Hello,

We supply stationery to post rooms, clinics and council counters. Our customers want a simple hand date stamp to use with the separate ink pads they already have. We expect to sell about 200,000 a year. It is a cheap product, so please keep cost low throughout.

The print is one line: day, three-letter month, full year. It must fit the 30 x 6 mm box on our customers' forms, with characters at least 3.5 mm high. It has to cover ten years, starting with 2024. Day, month and year must each be set separately, with one finger and no more than 10 N, and stay set in a drawer. Fingers should stay clean while setting. The ink pads give by up to 0.5 mm under a tap, and nothing but the date may pick up ink and print.

The stamp goes into a desk tray with a space of 85 x 40 x 28 mm, and should weigh less than 40 g. People must be able to feel which way the print faces without turning the stamp over.

A normal print takes up to 40 N and should come out evenly dark. Some people thump: a blow of 150 N must not bend anything for good. If someone tugs at the grip with 50 N, the stamp must stay in one piece. It should last ten years of daily indoor use, with water-based or oil-based inks.

We make office goods from pressed metal and moulded plastic and rubber. We have no machining line for production, and the benches assemble by hand with no gluing.

Regards,
Product manager, office goods

# The design

## What the date needs

The month needs twelve positions. Ten years and ten digits fit into twelve as well, so all four settings (day tens, day units, month, year) can share one scheme. The year runs from 2023 to 2034.

Three loads matter: 40 N for a print, 150 N for a thump and 50 N for a tug at the grip. The first two should pass from hand to paper without going through the setting parts.

## Twelve positions inside a 28 mm depth

| Choice | Alternative | Why it loses |
|---|---|---|
| Type on endless bands, set by wheels well above the paper | Type directly on wheels, 12 x 4.5 mm = 54 mm round, 17 mm across | The type must touch the paper, so no setting rim can stand beyond it. The finger rolls inked type |
| Drum with eight flats, one pad to each | Drum with twelve flats | Even 3.5 mm characters need a pitch of about 5.7 mm: 21.3 across flats + 4.6 for type + 4 for rims = 29.9 mm |
| Fixed bridge behind the type | A second set of drums at the bottom | Four more mouldings and another axle, which would carry the print |
| Day wheels facing each other | Both day discs on the same side | The gap between the day discs falls from 7.9 to 3.6 mm, and a finger turns both |

Each band is a loop of twelve pads at 6.2 mm pitch, 74.4 mm round. Five pads lie on the drum, three on each run and one under the bridge. That puts the axle 21.6 mm above the bridge's backing face.

## Type that prints alone

Characters are 4 mm high and the line is 24.7 mm long. Strokes are 0.35 mm wide with 30 degree flanks. At their roots the characters measure 5.0 mm, so the pads are 5.2 mm long.

The type stands 0.9 mm above its pad, against 0.5 mm of give in the ink pad. Between neighbouring characters the sloped flanks meet only about 0.3 mm down, so these narrow gaps may take ink. The flanks must be steeper: at 16 degrees they would meet 0.5 mm down. The lowest steel is the staked tabs, 0.35 mm below the bridge. The band is 2.3 mm thick over the type, so the steel stays 1.95 mm clear of the paper.

Between pads the band thins to 0.5 mm, including a 0.2 mm cloth lining. At the bridge a 1 mm hinge turns 76.5 degrees, or 1.34 rad, so its outer rubber stretches 0.4 x 1.34 / 1, or about 54%. A plain belt 1.4 mm thick would stretch 100% round the 1.2 mm corner.

## How a setting moves and holds

A finger rolls a ridged disc 24.5 mm across, whose rim stands about 2.1 mm above the type. One step is 45 degrees. The drum's flats are serrated to grip the lining.

The band is its own detent. It is fitted with about 1.6% stretch. A stiff pad crossing a bridge corner or leaving its flat stretches it further, then pulls itself flat. The lining carries the pull:

- day: 0.4 N/mm x 3.25 mm x 1.6 = 2.1 N
- month: 0.2 x 7.75 x 1.6 = 2.5 N
- year: 0.2 x 8.75 x 1.6 = 2.8 N

The narrow day bands take the firmer weave, since the other would leave them about 1 N. I estimate 4 to 6 N at the rim, still to be tested.

The wheels touch only at their hubs, so one does not drag the next. A smooth spacer parts the two day bands. A curved spring washer takes up the end float.

## Steel under a 150 N thump

A folded frame straddles the wheels, and its legs stand on the bridge. Force goes through cap, handle, frame and bridge to the type, and the axle carries none of it.

The bridge is a channel 6.8 mm wide and 4.3 mm high. With 150 N spread over the line of type, the middle sees 75 x (15.6 - 6.2) = about 705 N mm. Divided by 6.4 mm³, that is 110 MPa. A flat strip of the same width would see about 970 MPa.

The flanges must stop short of the legs, which leaves a neck 4.4 x 0.8 mm. The line of type lies 0.9 mm left of centre, so the left leg takes 79 N. The neck's bending stress there is 79 x 0.8 / 0.47 = 134 MPa, before the slots' effect and the bands' pull. The bands pull the bridge up with 2 x 9.5 = 19 N, about 11 N of it at this leg, which makes 90 x 0.8 / 0.47 = 153 MPa. Where the slot takes 1.4 mm of the neck's width, the arm is only 0.5 mm: 90 x 0.5 / 0.32 = 141 MPa. DC01 may yield from 140 MPa, so it would leave the thump no margin and might bend for good. The strip is therefore a stronger cold-rolled steel, HC260LA, which yields from about 260 MPa, 1.7 times the neck's stress; its tight bends and the staking have to be tried out. A tilted blow may land wholly on the line's left end. That leg then takes 139 N, with the bands 150 N: 150 x 0.8 / 0.47 = 255 MPa. This leaves no margin, so the neck must become shorter or the strip stronger.

Frame and bridge share one 0.8 mm strip and weigh about 14 g. A 1.2 mm strip would add 7 g and use up the mass limit.

## A grip the thumb can read

The grip widens from a 10.6 mm foot to 24.4 mm at the seam, with a thumb flat 17 mm wide in front. Two pegs on its foot enter the frame and keep the flat forward. A core cannot leave through the narrow foot, so the handle is cored from the top and a snap-on cap closes it. A solid handle would be a lump of plastic over 20 mm thick, slow to cool and prone to sink marks.

## Pieces and processes

| Piece | Material | Process | What it asks of the shape |
|---|---|---|---|
| Frame, bridge | HC260LA strip, nickel-chrome plated | Progressive die | One thickness, 0.4 mm inside radii, relieved corners |
| Axle | C10C wire, nickel-chrome plated | Cut, chamfers pressed, knurl rolled | Knurl at the trailing end |
| Four wheels, spacer | Acetal | Injection moulding | Ridges along the draw; drums cored to 1.2 mm walls |
| Four bands | Nitrile rubber, for oily inks | Compression moulding onto the lining | Flat pads, sloped type |
| Handle, cap | ABS | Injection moulding | Widest at the seam; shallow snap grooves |
| Linings | Nylon sleeving | Bought, cut to width | Seamless |
| Spring washer | Spring steel, 4 x 6 x 0.1 | Bought | 1.3 mm gap |
| Screw | Steel, thread-forming, 3 x 30, low head | Bought | 2.4 mm pilot hole in the cap's post |

At 200,000 a year the dies and moulds should pay for themselves, which quotes have yet to show, and nothing needs machining.

## Closing the loops by hand

1. Stand the handle on the frame, press on the cap and drive the screw from inside, while the frame is empty.
2. Put the bands on their drums and stack the wheels with the spacer.
3. Pass the bridge through the four loops.
4. Bring the pack up between the legs and stake the tabs under the bridge.
5. Slide in the spring washer. Lift the wheels, which stretches the bands, and push the axle in from the right. Its chamfer and the wheels' countersinks accept 1.0 mm of offset.

## Check against the brief

| Target | Verdict |
|---|---|
| Line within 30 x 6 mm, characters at least 3.5 mm | Met: 24.7 x 4.0 mm |
| Ten years from 2024 | Met: to 2034 |
| Separate settings, at most 10 N, stay set | Separate wheels: met, discs at least 7.9 mm apart. One disc to a fingertip, force and hold: to be tested |
| Clean fingers | To be tested; a soft fingertip may sag past the 2.1 mm rim, and the discs would then have to grow |
| Only the date prints | Pads and steel: met, 0.9 mm relief against 0.5 mm. Gaps between characters: not shown, 0.3 mm; to be tested with steeper flanks |
| 85 x 40 x 28 mm | Met: 76.8 x 35 x 24.5 mm with bands fitted |
| Under 40 g | Met: 33 g |
| Print direction by feel | Met: front flat |
| Even print at 40 N | Bridge neck at 55 MPa with the bands' pull; evenness to be tested |
| 150 N thump | Square: met, 153 MPa in the bridge neck, against about 260. Tilted: not shown, 255 MPa |
| 50 N tug | Met when new: 0.68 MPa in the screw's thread, 14 MPa in the cap. After years under the screw's pull: not shown |
| Ten years, both ink types | To be tested, also the linings' pull, which damp and creep may slacken |
| No machining, no gluing | Met |
| Low cost | Not costed; quotes needed before release |

On the tug, the cap's beads alone would not do. They catch by only 0.25 mm, because the handle's grooves must strip off a core. I estimate that they let go at 67 N, but at 14 N at the loosest fit. The screw therefore passes freely through the handle's boss and bites only in a post under the cap, so that it draws both down onto the frame. Its thread sees 50 / (π x 3 x 7.8) = 0.68 MPa. The dome round the post, taken as a flat disc 18 mm across and 1.6 mm thick, sees about 0.7 x 50 / 1.6² = 14 MPa, and ABS yields at about 40 MPa.

The post stands on the boss, so a hard-driven screw does not pull the dome in. Post and seam must close together to within 0.05 mm, which already puts about 25 MPa into the dome, so the boss gets its final length in the mould after the first shots. ABS creeps and may crack under such a lasting stress, so a closer fit or a more flexible dome has to be worked out. The post's wall is 1.8 mm thick at its root and may leave a sink mark on top of the cap: to be tested.

Two more weak spots remain. The hinge rubber may craze with age, though the lining keeps the band whole; the compound needs protection against ozone, not specified yet. The spring washer has no stop: a sideways shove of about 9 N may flatten it and leave 0.15 mm of float. A stop has to be added unless tests show that the bands' own hold keeps the wheels in place.

design.py (build123d, millimetres) builds the pieces and their assembly, and ends with product, the parts list, where each made piece names the folder of its shop programs. Its other words: bodies: what moves as one, the first standing still; joins: how the copies of a body hold; joints: a tree, each at 0 in the pose drawn; holds_by: the pair that keeps a setting, or hand, or load; flexible: thin and springy; order: each copy with the way it comes from, and how far; show: about six seconds of the product at work; stands: false if it is held, hung or bolted down; set: formed after fitting; carries: the load of its use; yearly: how many are made in a year; spec: the ratings, loads, sizes and flows of such a product.

FILE: design.py
"""Hand date stamp: four rubber type bands, each set by its own thumbwheel."""
from functools import cache
from math import atan2, cos, degrees, isclose, radians, sin, tan

from build123d import *


# Frame
SHEET, BEND_R = 0.8, 0.4
BEND_OUT = BEND_R + SHEET
FRAME_W, FRAME_D, FRAME_Z = 32, 20, 40
TOP_W, TOP_D = FRAME_W - 2 * BEND_OUT, FRAME_D - 2 * BEND_OUT
SKIRT_H, CORNER_R = 4.2, 0.4
LEG_TIP_W = 5
TAB_W, STAKE_W, STAKE_H, STAKE_R = 1.2, 2.2, 0.35, 0.2  # the tab's end is spread under the bridge
TAB_H = SHEET + STAKE_H * STAKE_W / TAB_W  # before it is staked
SCREW_HOLE, PEG_HOLE, PEG_X = 3.2, 2.2, 4.1

# Bridge
BRIDGE_Z = 1.9
BRIDGE_W = 6.8  # its corners lie under the hinges of the printing pad
FLOOR_W = BRIDGE_W - 2 * BEND_OUT
FLANGE_L, FLANGE_H, FLANGE_R = 29.6, 4.3, 1
LUG_H, LUG_ANGLE = 3, 85
TAB_PLAY = 0.1  # a side

BORE, AXLE_PLAY, AXLE_L, AXLE_Z, AXLE_CHAMFER = 3.8, 0.2, 35, 23.5, 0.3
AXLE_D = BORE - AXLE_PLAY
LEG_HOLE, KNURL_D, KNURL_L = 3.7, 3.8, 1.2  # a straight knurl bites into the right leg
KNURL_X = (FRAME_W - SHEET) / 2
WASHER_D, WASHER_BORE, WASHER_T, WASHER_H = 6, 4, 0.1, 1.6

# Wheels
DISC_D, DISC_T, RIDGE_H = 24.5, 1, 0.3
COARSE_RIDGES, FINE_RIDGES = 42, 60
DRUM_AF, DAY_W, MONTH_W, YEAR_W = 15.2, 3.5, 8, 9
FLATS, SERRATIONS, SERRATION_H = 8, 8, 0.2  # each flat of the drum takes one pad, and its serrations grip the lining
STEP_ANGLE = 360 / FLATS  # of a wheel, from pad to pad
WHEEL_WALL, WHEEL_DRAFT, SPOKES, SPOKE_T, ROOT_R = 1.2, 0.5, 4, 1, 0.4
HUB_D, LEAD_IN = BORE + 2 * WHEEL_WALL, 0.6
SPACER_D, SPACER_T, SPACER_BORE = 21, 0.8, HUB_D + AXLE_PLAY
HUB_H = 0.1  # the hub stands proud of the drum, so that only hubs rub
DAY_HUB_H = (SPACER_T + HUB_H) / 2  # the two day hubs meet inside the spacer and centre it

# The stack from left to right: the outer face of each disc, the middle of the spacer
TENS_X = -FRAME_W / 2 + SHEET
SPACER_X = TENS_X + DISC_T + DAY_W + DAY_HUB_H
UNITS_X = SPACER_X + DAY_HUB_H + DAY_W + DISC_T
MONTH_X = UNITS_X + HUB_H + MONTH_W + DISC_T
YEAR_X = MONTH_X + HUB_H + YEAR_W + DISC_T
WASHER_X = (YEAR_X + FRAME_W / 2 - SHEET + WASHER_H) / 2  # its crown; year wheel and leg press it 0.3 flatter than drawn

# Bands: twelve like, flat pads on a cloth lining; thicknesses count from the inside of the loop
LINING_T, WEB_T, PAD_T, BAND_T = 0.2, 0.5, 1.4, 2.3
PADS, PAD_L, HINGE_L, HINGE_R, BAND_PLAY = 12, 5.2, 1, 0.2, 0.25
PITCH, LEAN = PAD_L + HINGE_L, 13.5  # the runs lean in from the drum to the bridge
LOOP_R = PAD_L / 2 / tan(radians(STEP_ANGLE / 2)) + HINGE_L / radians(STEP_ANGLE)  # axis to the middle of the lining
# The bands are drawn free, 0.15 into the drum and 0.4 into the bridge; fitted, they stretch about 1.6% and pull 2 to 3 N
DAY_CLOTH, WIDE_CLOTH = 0.4, 0.2  # N for each mm of width at 1% stretch: the narrow bands take the firmer weave
TYPE_H, STROKE_W, STROKE_R, TYPE_DRAFT = 4, 0.35, 0.45, 30
DAY_TYPE, MONTH_TYPE, YEAR_TYPE = (1.6, 0), (1.7, 2.1), (1.3, 1.6)  # width and pitch of the characters
DAYS = "-0123456789/"  # from the printing pad up the front
MONTHS = "DEC JAN FEB MAR APR MAY JUN JUL AUG SEP OCT NOV".split()
YEARS = [str(2023 + k) for k in range(PADS)]

# The printing type, which is the stamp's working face: strokes through xy points of a grid; ~ rounds the corners
GRID_X, GRID_Y = 4, 8
TYPE = {
    "0": "~04,08,48,44 ~04,00,40,44", "1": "16,38,30", "2": "~06,08,48,45,00 00,40",
    "3": "~06,08,48,44,14 ~02,00,40,44,14", "4": "30,38,02 02,42", "5": "48,08,05 ~05,45,40,00,02",
    "6": "~46,48,08,00,40,42 ~05,45,42", "7": "08,48,10", "8": "~06,08,48,44,04,02 ~06,04,44,40,00,02",
    "9": "~02,00,40,48,08,06 ~43,03,06", "-": "04,44", "/": "00,48",
    "A": "00,28,40 12,32", "B": "00,08 ~08,48,44,04 ~04,44,40,00", "C": "~46,48,08,00,40,42",
    "D": "00,08 ~08,48,40,00", "E": "48,08,00,40 04,34", "F": "48,08,00 04,34",
    "G": "~46,48,08,00,40,44 44,24", "J": "~48,40,00,02", "L": "08,00,40", "M": "00,08,22,48,40",
    "N": "00,08,40,48", "O": "~04,08,48,44 ~04,00,40,44", "P": "00,08 ~08,48,44,04",
    "R": "00,08 ~08,48,44,04 24,40", "S": "~46,48,08,05,43,40,00,02", "T": "08,48 28,20",
    "U": "~08,00,40,48", "V": "08,20,48", "Y": "08,24,48 24,20"}

# Handle and cap: (radius, height) from the seam between them
HANDLE_R, FOOT_R, HANDLE_H, CAP_H = 12.2, 5.3, 28.4, 8
HANDLE_PROFILE = [(HANDLE_R, 0), (11.5, -9.5), (9.3, -19), (FOOT_R, -HANDLE_H)]
CAP_PROFILE = [(HANDLE_R, 0), (11.3, 3.8), (8.6, 6.6), (0, CAP_H)]
HANDLE_ENDS, CAP_ENDS = (269, 244), (91, 180)  # headings at both ends of each profile
SEAM_Z = FRAME_Z + HANDLE_H
FLAT_Y, DRAFT = 8.6, 1
TONGUE_W, TONGUE_H, TONGUE_PLAY = 15.2, 4.7, 0.15
TONGUE_PROFILE, TONGUE_ENDS = [(TONGUE_W / 2, 0), (7.1, 2.2), (5.6, 3.7), (3, 4.5), (0, TONGUE_H)], (93, 180)
WALL, FOOT_T = 1.6, 2
HANDLE_ROOM = [(r - WALL, z) for r, z in HANDLE_PROFILE[:-1]] + [(4.6, FOOT_T - HANDLE_H)]
RIM_T, MOUTH_H, MOUTH_R, LIP_T, LIP_H, LIP_PLAY, LIP_LEAD = 1.3, 3, 2.5, 1.1, 2.8, 0.05, 0.3
BEAD_H, BEAD_R, BEAD_L, BEAD_GRIP, GROOVE_L = 0.2, 1.2, 7, 0.05, 8  # short beads, clear of the mouth's stiff corners
CAP_ROOM = [(HANDLE_R - RIM_T - LIP_T, -LIP_H), (9.3, 2.8), (7.5, 5.2), (0, CAP_H - WALL)]
BOSS_D, BOSS_H, PEG_D, PEG_H = 6.4, 20, 2, 0.7
POST_D, POST_BORE = 6, 2.4  # the cap's post stands on the boss, and the screw bites only in the post

# Low-head thread-forming screw, driven up through the frame and the handle's boss into the cap's post
SCREW_D, SCREW_L, SCREW_PITCH, SCREW_LEAD, SCREW_TIP_D = 3, 30, 1.06, 1, 2.2
HEAD_D, HEAD_H, HEAD_RIM, SOCKET_AF, SOCKET_H = 6, 0.8, 0.3, 1.5, 1.5


def heading(angle):
    return Vector(1, 0).rotate(Axis.Z, angle)


def channel(width, height, angle=90):
    """Section of a strip whose two ends are bent up; its underside lies on y = 0."""
    with BuildSketch() as section:
        with BuildLine():
            floor = Line((0, SHEET / 2), (width / 2 - BEND_OUT, SHEET / 2))
            bend = JernArc(floor @ 1, floor % 1, BEND_R + SHEET / 2, angle)
            PolarLine(bend @ 1, height - BEND_OUT, angle)
        trace(line_width=SHEET)
        mirror(about=Plane.YZ)
    return section.sketch


def make_frame(staked=True):
    """Origin: the middle of the top's upper face."""
    leg_h, axle_z = FRAME_Z - BRIDGE_Z - SHEET, AXLE_Z - FRAME_Z
    with BuildPart() as frame:
        with BuildSketch(Plane.XZ):
            add(channel(FRAME_W, leg_h + TAB_H), rotation=180)
        extrude(amount=TOP_D / 2, both=True)
        # The legs taper from the axle to a shoulder and a tab for the bridge
        with BuildSketch(Plane.YZ) as leg:
            Polygon((0, 0), (0, -leg_h), (LEG_TIP_W / 2, -leg_h), (TOP_D / 2, axle_z), (TOP_D / 2, 0), align=None)
            mirror(about=Plane.YZ)
            fillet(leg.vertices().group_by(Axis.Y)[0], CORNER_R)
            with Locations((0, -leg_h)):
                RectangleRounded(TAB_W, 2 * TAB_H, CORNER_R)
            with Locations((0, axle_z)):
                Circle(LEG_HOLE / 2, mode=Mode.SUBTRACT)
        extrude(amount=FRAME_W, both=True, mode=Mode.INTERSECT)
        if staked:
            under_bridge = Plane.XY.offset(BRIDGE_Z - FRAME_Z)
            split(bisect_by=under_bridge)
            with BuildSketch(under_bridge):
                with GridLocations(FRAME_W - SHEET, 0, 2, 1):
                    Rectangle(SHEET, STAKE_W)
            extrude(amount=-STAKE_H)
            fillet(frame.edges().filter_by(Axis.X).group_by(Axis.Z)[0], STAKE_R)
        # The skirts stiffen the top, and their ends cover the legs' edges
        with BuildSketch(Plane.YZ):
            add(channel(FRAME_D, SKIRT_H), rotation=180)
        extrude(amount=TOP_W / 2, both=True)
        with BuildSketch(Plane.XZ.offset(FRAME_D / 2 - SHEET), Plane.XZ.offset(-FRAME_D / 2)):
            with Locations((0, -(SKIRT_H + BEND_OUT) / 2)):
                RectangleRounded(FRAME_W, SKIRT_H - BEND_OUT, CORNER_R)  # relieved at the top's corners
        extrude(amount=SHEET)
        Hole(SCREW_HOLE / 2)
        with Locations((PEG_X, 0), (-PEG_X, 0)):
            Hole(PEG_HOLE / 2)
    return frame.part


def make_bridge():
    """Origin: the middle of the face that backs the type."""
    with BuildPart() as bridge:
        with BuildSketch(Plane.XZ):
            add(channel(FRAME_W + 2 * BEND_OUT, LUG_H, LUG_ANGLE))
        extrude(amount=FLOOR_W / 2, both=True)
        fillet(bridge.edges().filter_by(lambda edge: isclose(edge.length, SHEET)).group_by(Axis.Z)[-1], CORNER_R)
        with BuildSketch(Plane.YZ):
            add(channel(BRIDGE_W, FLANGE_H))
        extrude(amount=FLANGE_L / 2, both=True)
        fillet(bridge.edges().filter_by(Axis.Y).group_by(Axis.Z)[-1], FLANGE_R)
        # The slots for the legs' tabs run on through the lugs' bends
        slot_l = 2 * (SHEET + BEND_OUT)
        with BuildSketch():
            with GridLocations(FRAME_W - 2 * (SHEET + TAB_PLAY) + slot_l, 0, 2, 1):
                Rectangle(slot_l, TAB_W + 2 * TAB_PLAY)
        extrude(amount=BEND_OUT, mode=Mode.SUBTRACT)
    return bridge.part


def make_axle():
    with BuildPart() as axle:
        Cylinder(AXLE_D / 2, AXLE_L)
        chamfer(axle.edges().filter_by(GeomType.CIRCLE), AXLE_CHAMFER)
        with Locations((0, 0, KNURL_X)):
            Cylinder(KNURL_D / 2, KNURL_L)
    return axle.part


def make_spring_washer():
    """At its free height. Origin: on its crown; it curves toward -z."""
    with BuildPart() as washer:
        with BuildSketch(Plane.XZ):
            with BuildLine():
                bow = ThreePointArc((-WASHER_D / 2, WASHER_T - WASHER_H), (0, 0), (WASHER_D / 2, WASHER_T - WASHER_H))
                offset(bow, WASHER_T, side=Side.RIGHT)
            make_face()
        extrude(amount=WASHER_D, both=True)
        Cylinder(WASHER_D / 2, WASHER_D, mode=Mode.INTERSECT)
        Hole(WASHER_BORE / 2)
    return washer.part


def ridged(radius, height, count):
    """A circle with rounded ridges all round."""
    with BuildSketch() as outline:
        with BuildLine():
            for k in range(count):
                ThreePointArc(*[heading((k + part) * 360 / count) * r
                                for r, part in ((radius, -0.5), (radius + height, 0), (radius, 0.5))])
        make_face()
    return outline.sketch


def serrated_drum():
    """The drum's outline: flats with fine V grooves, and a crest at each corner."""
    flat_l = DRUM_AF * tan(radians(STEP_ANGLE / 2))
    side = [Vector(DRUM_AF / 2 - k % 2 * SERRATION_H, flat_l * (k / SERRATIONS - 1) / 2) for k in range(2 * SERRATIONS)]
    with BuildSketch() as outline:
        Polygon([point.rotate(Axis.Z, k * STEP_ANGLE) for k in range(FLATS) for point in side], align=None)
    return outline.sketch


def waist(drum_w):
    """Height of the narrowest place in a wheel's bore."""
    return (DISC_T + drum_w) / 2


def thumbwheel(drum_w, ridges, hub_h=HUB_H):
    """Origin: the middle of the disc's outer face; the drum points along +z."""
    drum_end = Plane.XY.offset(DISC_T + drum_w)
    with BuildPart() as wheel:
        extrude(ridged(DISC_D / 2 - RIDGE_H, RIDGE_H, ridges), DISC_T)
        with BuildSketch(Plane.XY.offset(DISC_T)):
            add(serrated_drum())
        extrude(amount=drum_w, taper=WHEEL_DRAFT)
        # The drum is cored out between hub, spokes and rim
        with BuildSketch(drum_end.reverse()):
            Circle(DRUM_AF / 2 - WHEEL_WALL)
            Circle(HUB_D / 2, mode=Mode.SUBTRACT)
            with PolarLocations(DRUM_AF / 4, SPOKES):
                Rectangle(DRUM_AF / 2, SPOKE_T, mode=Mode.SUBTRACT)
        pockets = extrude(amount=drum_w, taper=WHEEL_DRAFT, mode=Mode.PRIVATE)
        for pocket in pockets.solids():
            corners = pocket.edges() - pocket.edges().group_by(Axis.Z)[-1]
            add(pocket.fillet(ROOT_R, corners), mode=Mode.SUBTRACT)
        with BuildSketch(drum_end):
            Circle(HUB_D / 2)
        extrude(amount=hub_h)
        # The bore opens from its waist toward both ends, where countersinks lead the axle in
        middle = Plane.XY.offset(waist(drum_w))
        with Locations(middle, middle.reverse()):
            Cone(BORE / 2, BORE / 2 + drum_w * tan(radians(WHEEL_DRAFT)), drum_w, align=None, mode=Mode.SUBTRACT)
        with Locations(Plane.XY, drum_end.offset(hub_h).reverse()):
            Cone(BORE / 2 + LEAD_IN, BORE / 2, LEAD_IN, align=None, mode=Mode.SUBTRACT)
    return wheel.part


def make_day_wheel():
    return thumbwheel(DAY_W, COARSE_RIDGES, DAY_HUB_H)


def make_month_wheel():
    return thumbwheel(MONTH_W, FINE_RIDGES)


def make_year_wheel():
    return thumbwheel(YEAR_W, FINE_RIDGES)


def make_spacer():
    with BuildPart() as spacer:
        with BuildSketch():
            Circle(SPACER_D / 2)
        extrude(amount=SPACER_T)
        Hole(SPACER_BORE / 2)
    return spacer.part


def pitch_line():
    """The face inside the middle of the lining: straight pads, and hinges of one length. The drum's axis is the origin."""
    with BuildSketch() as outline:
        with BuildLine():
            run = Line((0, LOOP_R), (PAD_L / 2, LOOP_R))
            for turn, length in ((STEP_ANGLE, PAD_L), (STEP_ANGLE, PAD_L), (LEAN, 2 * PITCH + PAD_L)):
                hinge = JernArc(run @ 1, run % 1, HINGE_L / radians(turn), -turn)
                run = PolarLine(hinge @ 1, length, direction=hinge % 1)
            heel = JernArc(run @ 1, run % 1, HINGE_L / radians(90 - LEAN), LEAN - 90)
            Line(heel @ 1, (0, (heel @ 1).Y))
            mirror(about=Plane.YZ)
        make_face()
    return outline.sketch


def loop(out):
    """The inside of the free band, grown by out."""
    return offset(pitch_line(), out - LINING_T / 2, mode=Mode.PRIVATE)


def pad_planes(out):
    """A plane for each pad, from the printing pad up the front, so far out from the inside of the band."""
    planes = []
    for run in (Plane.YZ * loop(out)).edges().filter_by(GeomType.LINE):
        pads, middle, along = round((run.length + HINGE_L) / PITCH), run @ 0.5, run % 0.5
        outward = middle - along * middle.dot(along)
        planes += [Plane(middle + along * PITCH * (k - (pads - 1) / 2), (-1, 0, 0), outward) for k in range(pads)]
    return sorted(planes, key=lambda plane: round(degrees(atan2(-plane.origin.Y, -plane.origin.Z))) % 360)


def lining(drum_w):
    """A seamless loop of cloth, which carries the band's pull and slides on the bridge. Origin: as the band's."""
    with BuildPart() as cloth:
        with BuildSketch(Plane.YZ):
            add(loop(LINING_T))
            add(loop(0), mode=Mode.SUBTRACT)
        extrude(amount=(drum_w - BAND_PLAY) / 2, both=True)
    return cloth.part


def make_day_lining():
    return lining(DAY_W)


def make_month_lining():
    return lining(MONTH_W)


def make_year_lining():
    return lining(YEAR_W)


@cache
def character(sign, width):
    """One mirrored character with sloped flanks, standing on z = 0."""
    height = BAND_T - PAD_T
    root_w = STROKE_W + 2 * height * tan(radians(TYPE_DRAFT))
    with BuildSketch() as curve_section:
        with Locations((STROKE_R, height / 2)):
            Trapezoid(root_w, height, 90 - TYPE_DRAFT)
        split(bisect_by=Plane.YZ)
    with BuildPart() as raised:
        for stroke in TYPE[sign].split():
            points = [((0.5 - int(x) / GRID_X) * (width - STROKE_W), (int(y) / GRID_Y - 0.5) * (TYPE_H - STROKE_W))
                      for x, y in stroke.lstrip("~").split(",")]
            with BuildLine(mode=Mode.PRIVATE) as line:
                if stroke.startswith("~"):
                    FilletPolyline(points, radius=STROKE_R)
                else:
                    Polyline(points)
            for straight in line.edges().filter_by(GeomType.LINE):
                with BuildSketch():
                    SlotCenterPoint(straight @ 0.5, straight @ 1, root_w)
                extrude(amount=height, taper=TYPE_DRAFT)
            for curve in line.edges().filter_by(GeomType.CIRCLE):
                centre, angle = curve.arc_center, degrees(curve.length / STROKE_R)
                start = (curve @ 0.5 - centre).rotate(Axis.Z, -angle / 2)
                upright = Plane(centre, start, start.rotate(Axis.Z, -90))
                revolve(upright * curve_section.sketch, Axis(centre, (0, 0, 1)), angle)
    return raised.part


def type_band(drum_w, legends, type_w, pitch):
    """Stiff type pads on a thin web. Origin: on the drum's axis, in the middle of its width."""
    width, planes = drum_w - BAND_PLAY, pad_planes(PAD_T)
    characters = [plane * Pos(((len(legend) - 1) / 2 - k) * pitch, 0) * character(sign, type_w)
                  for plane, legend in zip(planes, legends) for k, sign in enumerate(legend)]
    with BuildPart() as band:
        extrude(Plane.YZ * loop(WEB_T), width / 2, both=True)
        with Locations(*planes):
            Box(width, PAD_L, PAD_T, align=(Align.CENTER, Align.CENTER, Align.MAX))
        inside = Plane.YZ * loop(LINING_T)
        fillet([edge for edge in band.edges().filter_by(Axis.X) if edge.distance_to(inside) < WEB_T], HINGE_R)
        extrude(inside, width, both=True, mode=Mode.SUBTRACT)
        add(characters)
    return band.part


def make_day_band():
    return type_band(DAY_W, DAYS, *DAY_TYPE)


def make_month_band():
    return type_band(MONTH_W, MONTHS, *MONTH_TYPE)


def make_year_band():
    return type_band(YEAR_W, YEARS, *YEAR_TYPE)


def flat(inset=0, draft=DRAFT):
    """The plane of the thumb flat, or one behind it; it faces the handle's axis."""
    return Plane((0, inset - FLAT_Y, 0), (-1, 0, 0), (0, cos(radians(draft)), sin(radians(draft))))


def half_section(profile, ends):
    """The face between a smooth profile and the upright axis."""
    with BuildSketch() as section:
        with BuildLine():
            Spline(profile, tangents=[heading(angle) for angle in ends], tangent_scalars=(1, 1))
            Line((0, profile[0][1]), (0, profile[-1][1]))
            for r, z in (profile[0], profile[-1]):
                if r:
                    Line((0, z), (r, z))
        make_face()
    return section.sketch


def knob(profile, ends, front):
    """A smooth profile turned about z, and cut off at the front plane."""
    with BuildPart() as body:
        with BuildSketch(Plane.XZ):
            add(half_section(profile, ends))
        revolve()
        split(bisect_by=front)
    return body.part


def mouth(depth, bead_l, play=0, grip=0):
    """The seat of the cap's lip: a snap bead on each side, and a flat that keeps the cap from turning."""
    with BuildPart() as seat:
        with Locations((0, 0, -LIP_H / 2)):
            Torus(HANDLE_R - RIM_T + BEAD_H + grip - BEAD_R, BEAD_R)
            Box(2 * HANDLE_R, bead_l, LIP_H, mode=Mode.INTERSECT)
        with BuildSketch():
            Circle(HANDLE_R - RIM_T - play)
        extrude(amount=-depth)
        split(bisect_by=flat(RIM_T))
        fillet(seat.edges().filter_by(GeomType.ELLIPSE), MOUTH_R)
        if play:
            chamfer(seat.faces().sort_by(Axis.Z)[0].edges(), LIP_LEAD)
    return seat.part


def tongue(play=0):
    """The arch in which the handle's flat rises into the cap."""
    profile = [(x + play * 2 * x / TONGUE_W, z + play * z / TONGUE_H) for x, z in TONGUE_PROFILE]
    with BuildPart() as arch:
        with BuildSketch(Plane.XZ):
            add(half_section(profile, TONGUE_ENDS))
            mirror(about=Plane.YZ)
        extrude(amount=HANDLE_R)
        split(bisect_by=flat(RIM_T), keep=Keep.BOTTOM)
    return arch.part

def make_handle():
    """Origin: on the axis, at the seam."""
    with BuildPart() as handle:
        add(tongue())
        split(bisect_by=flat())
        add(knob(HANDLE_PROFILE, HANDLE_ENDS, flat()))
        add(knob(HANDLE_ROOM, HANDLE_ENDS, flat(WALL)), mode=Mode.SUBTRACT)
        add(mouth(MOUTH_H, GROOVE_L), mode=Mode.SUBTRACT)
        # Boss for the screw, and two pegs that keep the flat to the front
        with BuildSketch(Plane.XY.offset(FOOT_T - HANDLE_H)):
            Circle(BOSS_D / 2)
        extrude(amount=BOSS_H - FOOT_T, taper=DRAFT / 2)
        fillet(handle.edges(Select.LAST).sort_by(Axis.Z)[0], ROOT_R)
        Hole(SCREW_HOLE / 2)
        with BuildSketch(Plane.XY.offset(-HANDLE_H)):
            with Locations((PEG_X, 0), (-PEG_X, 0)):
                Circle(PEG_D / 2)
        extrude(amount=-PEG_H)
    return handle.part


def make_cap():
    """Origin: on the axis, at the seam."""
    with BuildPart() as cap:
        add(knob(CAP_PROFILE, CAP_ENDS, flat(0, -DRAFT)))
        add(tongue(TONGUE_PLAY), mode=Mode.SUBTRACT)
        add(mouth(LIP_H, BEAD_L, LIP_PLAY, BEAD_GRIP))
        add(knob(CAP_ROOM, CAP_ENDS, flat(RIM_T + LIP_T, -DRAFT)), mode=Mode.SUBTRACT)
        # Post for the screw, from inside the dome's wall down to the handle's boss
        post_root, post_end = CAP_H - WALL / 2, BOSS_H - HANDLE_H
        with BuildSketch(Plane.XY.offset(post_root).reverse()):
            Circle(POST_D / 2)
        extrude(amount=post_root - post_end, taper=DRAFT / 2)
        with BuildSketch(Plane.XY.offset(CAP_H - WALL)):
            Circle(POST_BORE / 2)
        extrude(amount=-HANDLE_H, mode=Mode.SUBTRACT)
        with Locations((0, 0, post_end)):
            Cone(SCREW_HOLE / 2, 0, SCREW_HOLE / 2, align=None, mode=Mode.SUBTRACT)  # leads the screw in
    return cap.part

def make_screw():
    """Origin: under the head; the shank points along -z."""
    with BuildPart() as screw:
        with BuildSketch(Plane.XZ):
            with BuildLine():
                dome = TangentArc((0, HEAD_H), (HEAD_D / 2, HEAD_RIM), tangent=(1, 0))
                Polyline(dome @ 1, (HEAD_D / 2, 0), (SCREW_D / 2, 0), (SCREW_D / 2, SCREW_LEAD - SCREW_L),
                         (SCREW_TIP_D / 2, -SCREW_L), (0, -SCREW_L), dome @ 0)
            make_face()
        revolve()
        with BuildSketch(Plane.XY.offset(HEAD_H)):
            RegularPolygon(SOCKET_AF / 2, 6, major_radius=False)
        extrude(amount=-SOCKET_H, mode=Mode.SUBTRACT)
    return screw.part


def on_axle(x, way=1):
    """At x on the axle, with the piece's z along it: to the right, or (-1) to the left."""
    return Location((x, 0, AXLE_Z), (0, 90 * way, 0))


if __name__ == "__main__":
    day_wheel, day_band, day_lining = make_day_wheel(), make_day_band(), make_day_lining()
    tens, units, month, year = [Location((x + way * (DISC_T + drum_w / 2), 0, AXLE_Z)) for x, way, drum_w in (
        (TENS_X, 1, DAY_W), (UNITS_X, -1, DAY_W), (MONTH_X, -1, MONTH_W), (YEAR_X, -1, YEAR_W))]
    assembly = Compound(children=[
        Location((0, 0, FRAME_Z)) * make_frame(),  # Frame-1
        Location((0, 0, BRIDGE_Z)) * make_bridge(),  # Bridge-1
        on_axle(0) * make_axle(),  # Axle-1
        on_axle(WASHER_X) * make_spring_washer(),  # Spring washer-1
        on_axle(TENS_X) * day_wheel,  # Day wheel-1
        on_axle(SPACER_X - SPACER_T / 2) * make_spacer(),  # Spacer-1
        on_axle(UNITS_X, -1) * day_wheel,  # Day wheel-2
        on_axle(MONTH_X, -1) * make_month_wheel(),  # Month wheel-1
        on_axle(YEAR_X, -1) * make_year_wheel(),  # Year wheel-1
        tens * day_band,  # Day band-1
        tens * day_lining,  # Day lining-1
        units * day_band,  # Day band-2
        units * day_lining,  # Day lining-2
        month * make_month_band(),  # Month band-1
        month * make_month_lining(),  # Month lining-1
        year * make_year_band(),  # Year band-1
        year * make_year_lining(),  # Year lining-1
        Location((0, 0, SEAM_Z)) * make_handle(),  # Handle-1
        Location((0, 0, SEAM_Z)) * make_cap(),  # Cap-1
        Location((0, 0, FRAME_Z - SHEET), (180, 0, 0)) * make_screw(),  # Screw-1
    ])

# Each setting: its wheel, its band, the band's lining, and where the wheel stands on the axle
SETTINGS = {"day tens": ("Day wheel-1", "Day band-1", "Day lining-1", TENS_X),
            "day units": ("Day wheel-2", "Day band-2", "Day lining-2", UNITS_X),
            "month": ("Month wheel-1", "Month band-1", "Month lining-1", MONTH_X),
            "year": ("Year wheel-1", "Year band-1", "Year lining-1", YEAR_X)}
STRIP = {"material": "steel HC260LA", "finish": "chrome"}
ACETAL = {"material": "acetal (POM)", "finish": "#dcdcdc plastic"}
RUBBER = {"material": "rubber NBR", "finish": "#cbcbcb rubber"}
CLOTH = {"material": "fabric", "finish": "#cbcbcb fabric"}
SLEEVING = f"seamless woven nylon sleeving, {LINING_T} thick and {PADS * PITCH:g} round"

product = {
    "name": "Four-band date stamp",
    "yearly": 200000,
    "pieces": {
        "Frame": {"folder": "frame", "set": True, **STRIP},
        "Bridge": {"folder": "bridge", **STRIP},
        "Axle": {"folder": "axle", "material": "cold-heading steel C10C", "finish": "chrome"},
        "Spring washer": {"bought": f"curved spring washer {WASHER_BORE} x {WASHER_D} x {WASHER_T}, free height {WASHER_H}",
                          "material": "spring steel", "finish": "blackened steel", "flexible": True},
        "Day wheel": {"folder": "day_wheel", **ACETAL},
        "Month wheel": {"folder": "month_wheel", **ACETAL},
        "Year wheel": {"folder": "year_wheel", **ACETAL},
        "Spacer": {"folder": "spacer", **ACETAL},
        "Day band": {"folder": "day_band", **RUBBER},
        "Month band": {"folder": "month_band", **RUBBER},
        "Year band": {"folder": "year_band", **RUBBER},
        "Day lining": {"bought": f"{SLEEVING}, {DAY_CLOTH} N/mm at 1%, cut {DAY_W - BAND_PLAY} wide", **CLOTH},
        "Month lining": {"bought": f"{SLEEVING}, {WIDE_CLOTH} N/mm at 1%, cut {MONTH_W - BAND_PLAY} wide", **CLOTH},
        "Year lining": {"bought": f"{SLEEVING}, {WIDE_CLOTH} N/mm at 1%, cut {YEAR_W - BAND_PLAY} wide", **CLOTH},
        "Handle": {"folder": "handle", "material": "ABS", "finish": "#cccccc plastic"},
        "Cap": {"folder": "cap", "material": "ABS", "finish": "#f8284a plastic"},
        "Screw": {"bought": f"ultra-low-head thread-forming screw {SCREW_D} x {SCREW_L}", "material": "steel", "finish": "zinc steel",
                  "threads": [{"male": True, "d": SCREW_D, "pitch": -SCREW_PITCH, "from": [0, 0, 0], "to": [0, 0, -SCREW_L]}]}},
    "bodies": {"frame": ["Frame-1"], **{name: [wheel] for name, (wheel, *_) in SETTINGS.items()}},
    "joins": [["Cap-1", "Handle-1", "snap"], ["Frame-1", "Bridge-1", "stake"], ["Axle-1", "Frame-1", "press"],
              *[[band, cloth, "overmould"] for wheel, band, cloth, x in SETTINGS.values()]],
    # The taut band holds its wheel: five pads lie flat on the drum and one on the bridge, and any turn stretches the lining
    "joints": [{"name": name, "type": "hinge", "on": "frame", "moves": name, "at": [x, 0, AXLE_Z], "axis": [1, 0, 0],
                "holds_by": [cloth, wheel]} for name, (wheel, band, cloth, x) in SETTINGS.items()],
    "order": [
        {"put": ["Frame-1"]},
        {"put": ["Handle-1"], "from": [0, 0, 1], "travel": 10},
        {"put": ["Cap-1"], "from": [0, 0, 1], "travel": 15},
        {"put": ["Screw-1"], "from": [0, 0, -1], "travel": 50},
        *[{"group": band, "steps": [{"put": [cloth]}, {"put": [band], "from": [1, 0, 0], "travel": 15}]}
          for wheel, band, cloth, x in SETTINGS.values()],
        {"group": "pack", "steps": [
            {"put": ["Day wheel-1"]},
            *[{"put": [copy], "from": [1, 0, 0], "travel": 15} for copy in (
                "@Day band-1", "Spacer-1", "@Day band-2", "Day wheel-2",
                "@Month band-1", "Month wheel-1", "@Year band-1", "Year wheel-1")],
            {"put": ["Bridge-1"], "path": [[0, 0, 3], [40, 0, 0]]}]},
        # The tabs are staked once the bridge sits on them; a cradle under the discs lifts the wheels for the axle
        {"put": ["@pack"], "from": [0, 0, -1], "travel": 40},
        {"put": ["Spring washer-1"], "from": [0, -1, 0], "travel": 20},
        {"put": ["Axle-1"], "from": [1, 0, 0], "travel": 40}],
    "show": [{"move": {name: steps * STEP_ANGLE}, "seconds": 1.5} for name, steps in zip(SETTINGS, (3, 6, 4, 3))],
    "stands": False,
    # A print takes 40 N, a hard blow gives 150 N, and the handle is pulled with 50 N
    "spec": {"size": [35, 25, 77], "grams": 33,
             "loads": [{"on": "Bridge-1", "newtons": 150, "way": [0, 0, 1], "at": [0, 0, BRIDGE_Z]},
                       {"on": "Handle-1", "newtons": 50, "way": [0, 0, 1], "at": [0, 0, SEAM_Z]}]},
    "carries": [{"on": ["Cap-1"], "newtons": 40}],
}
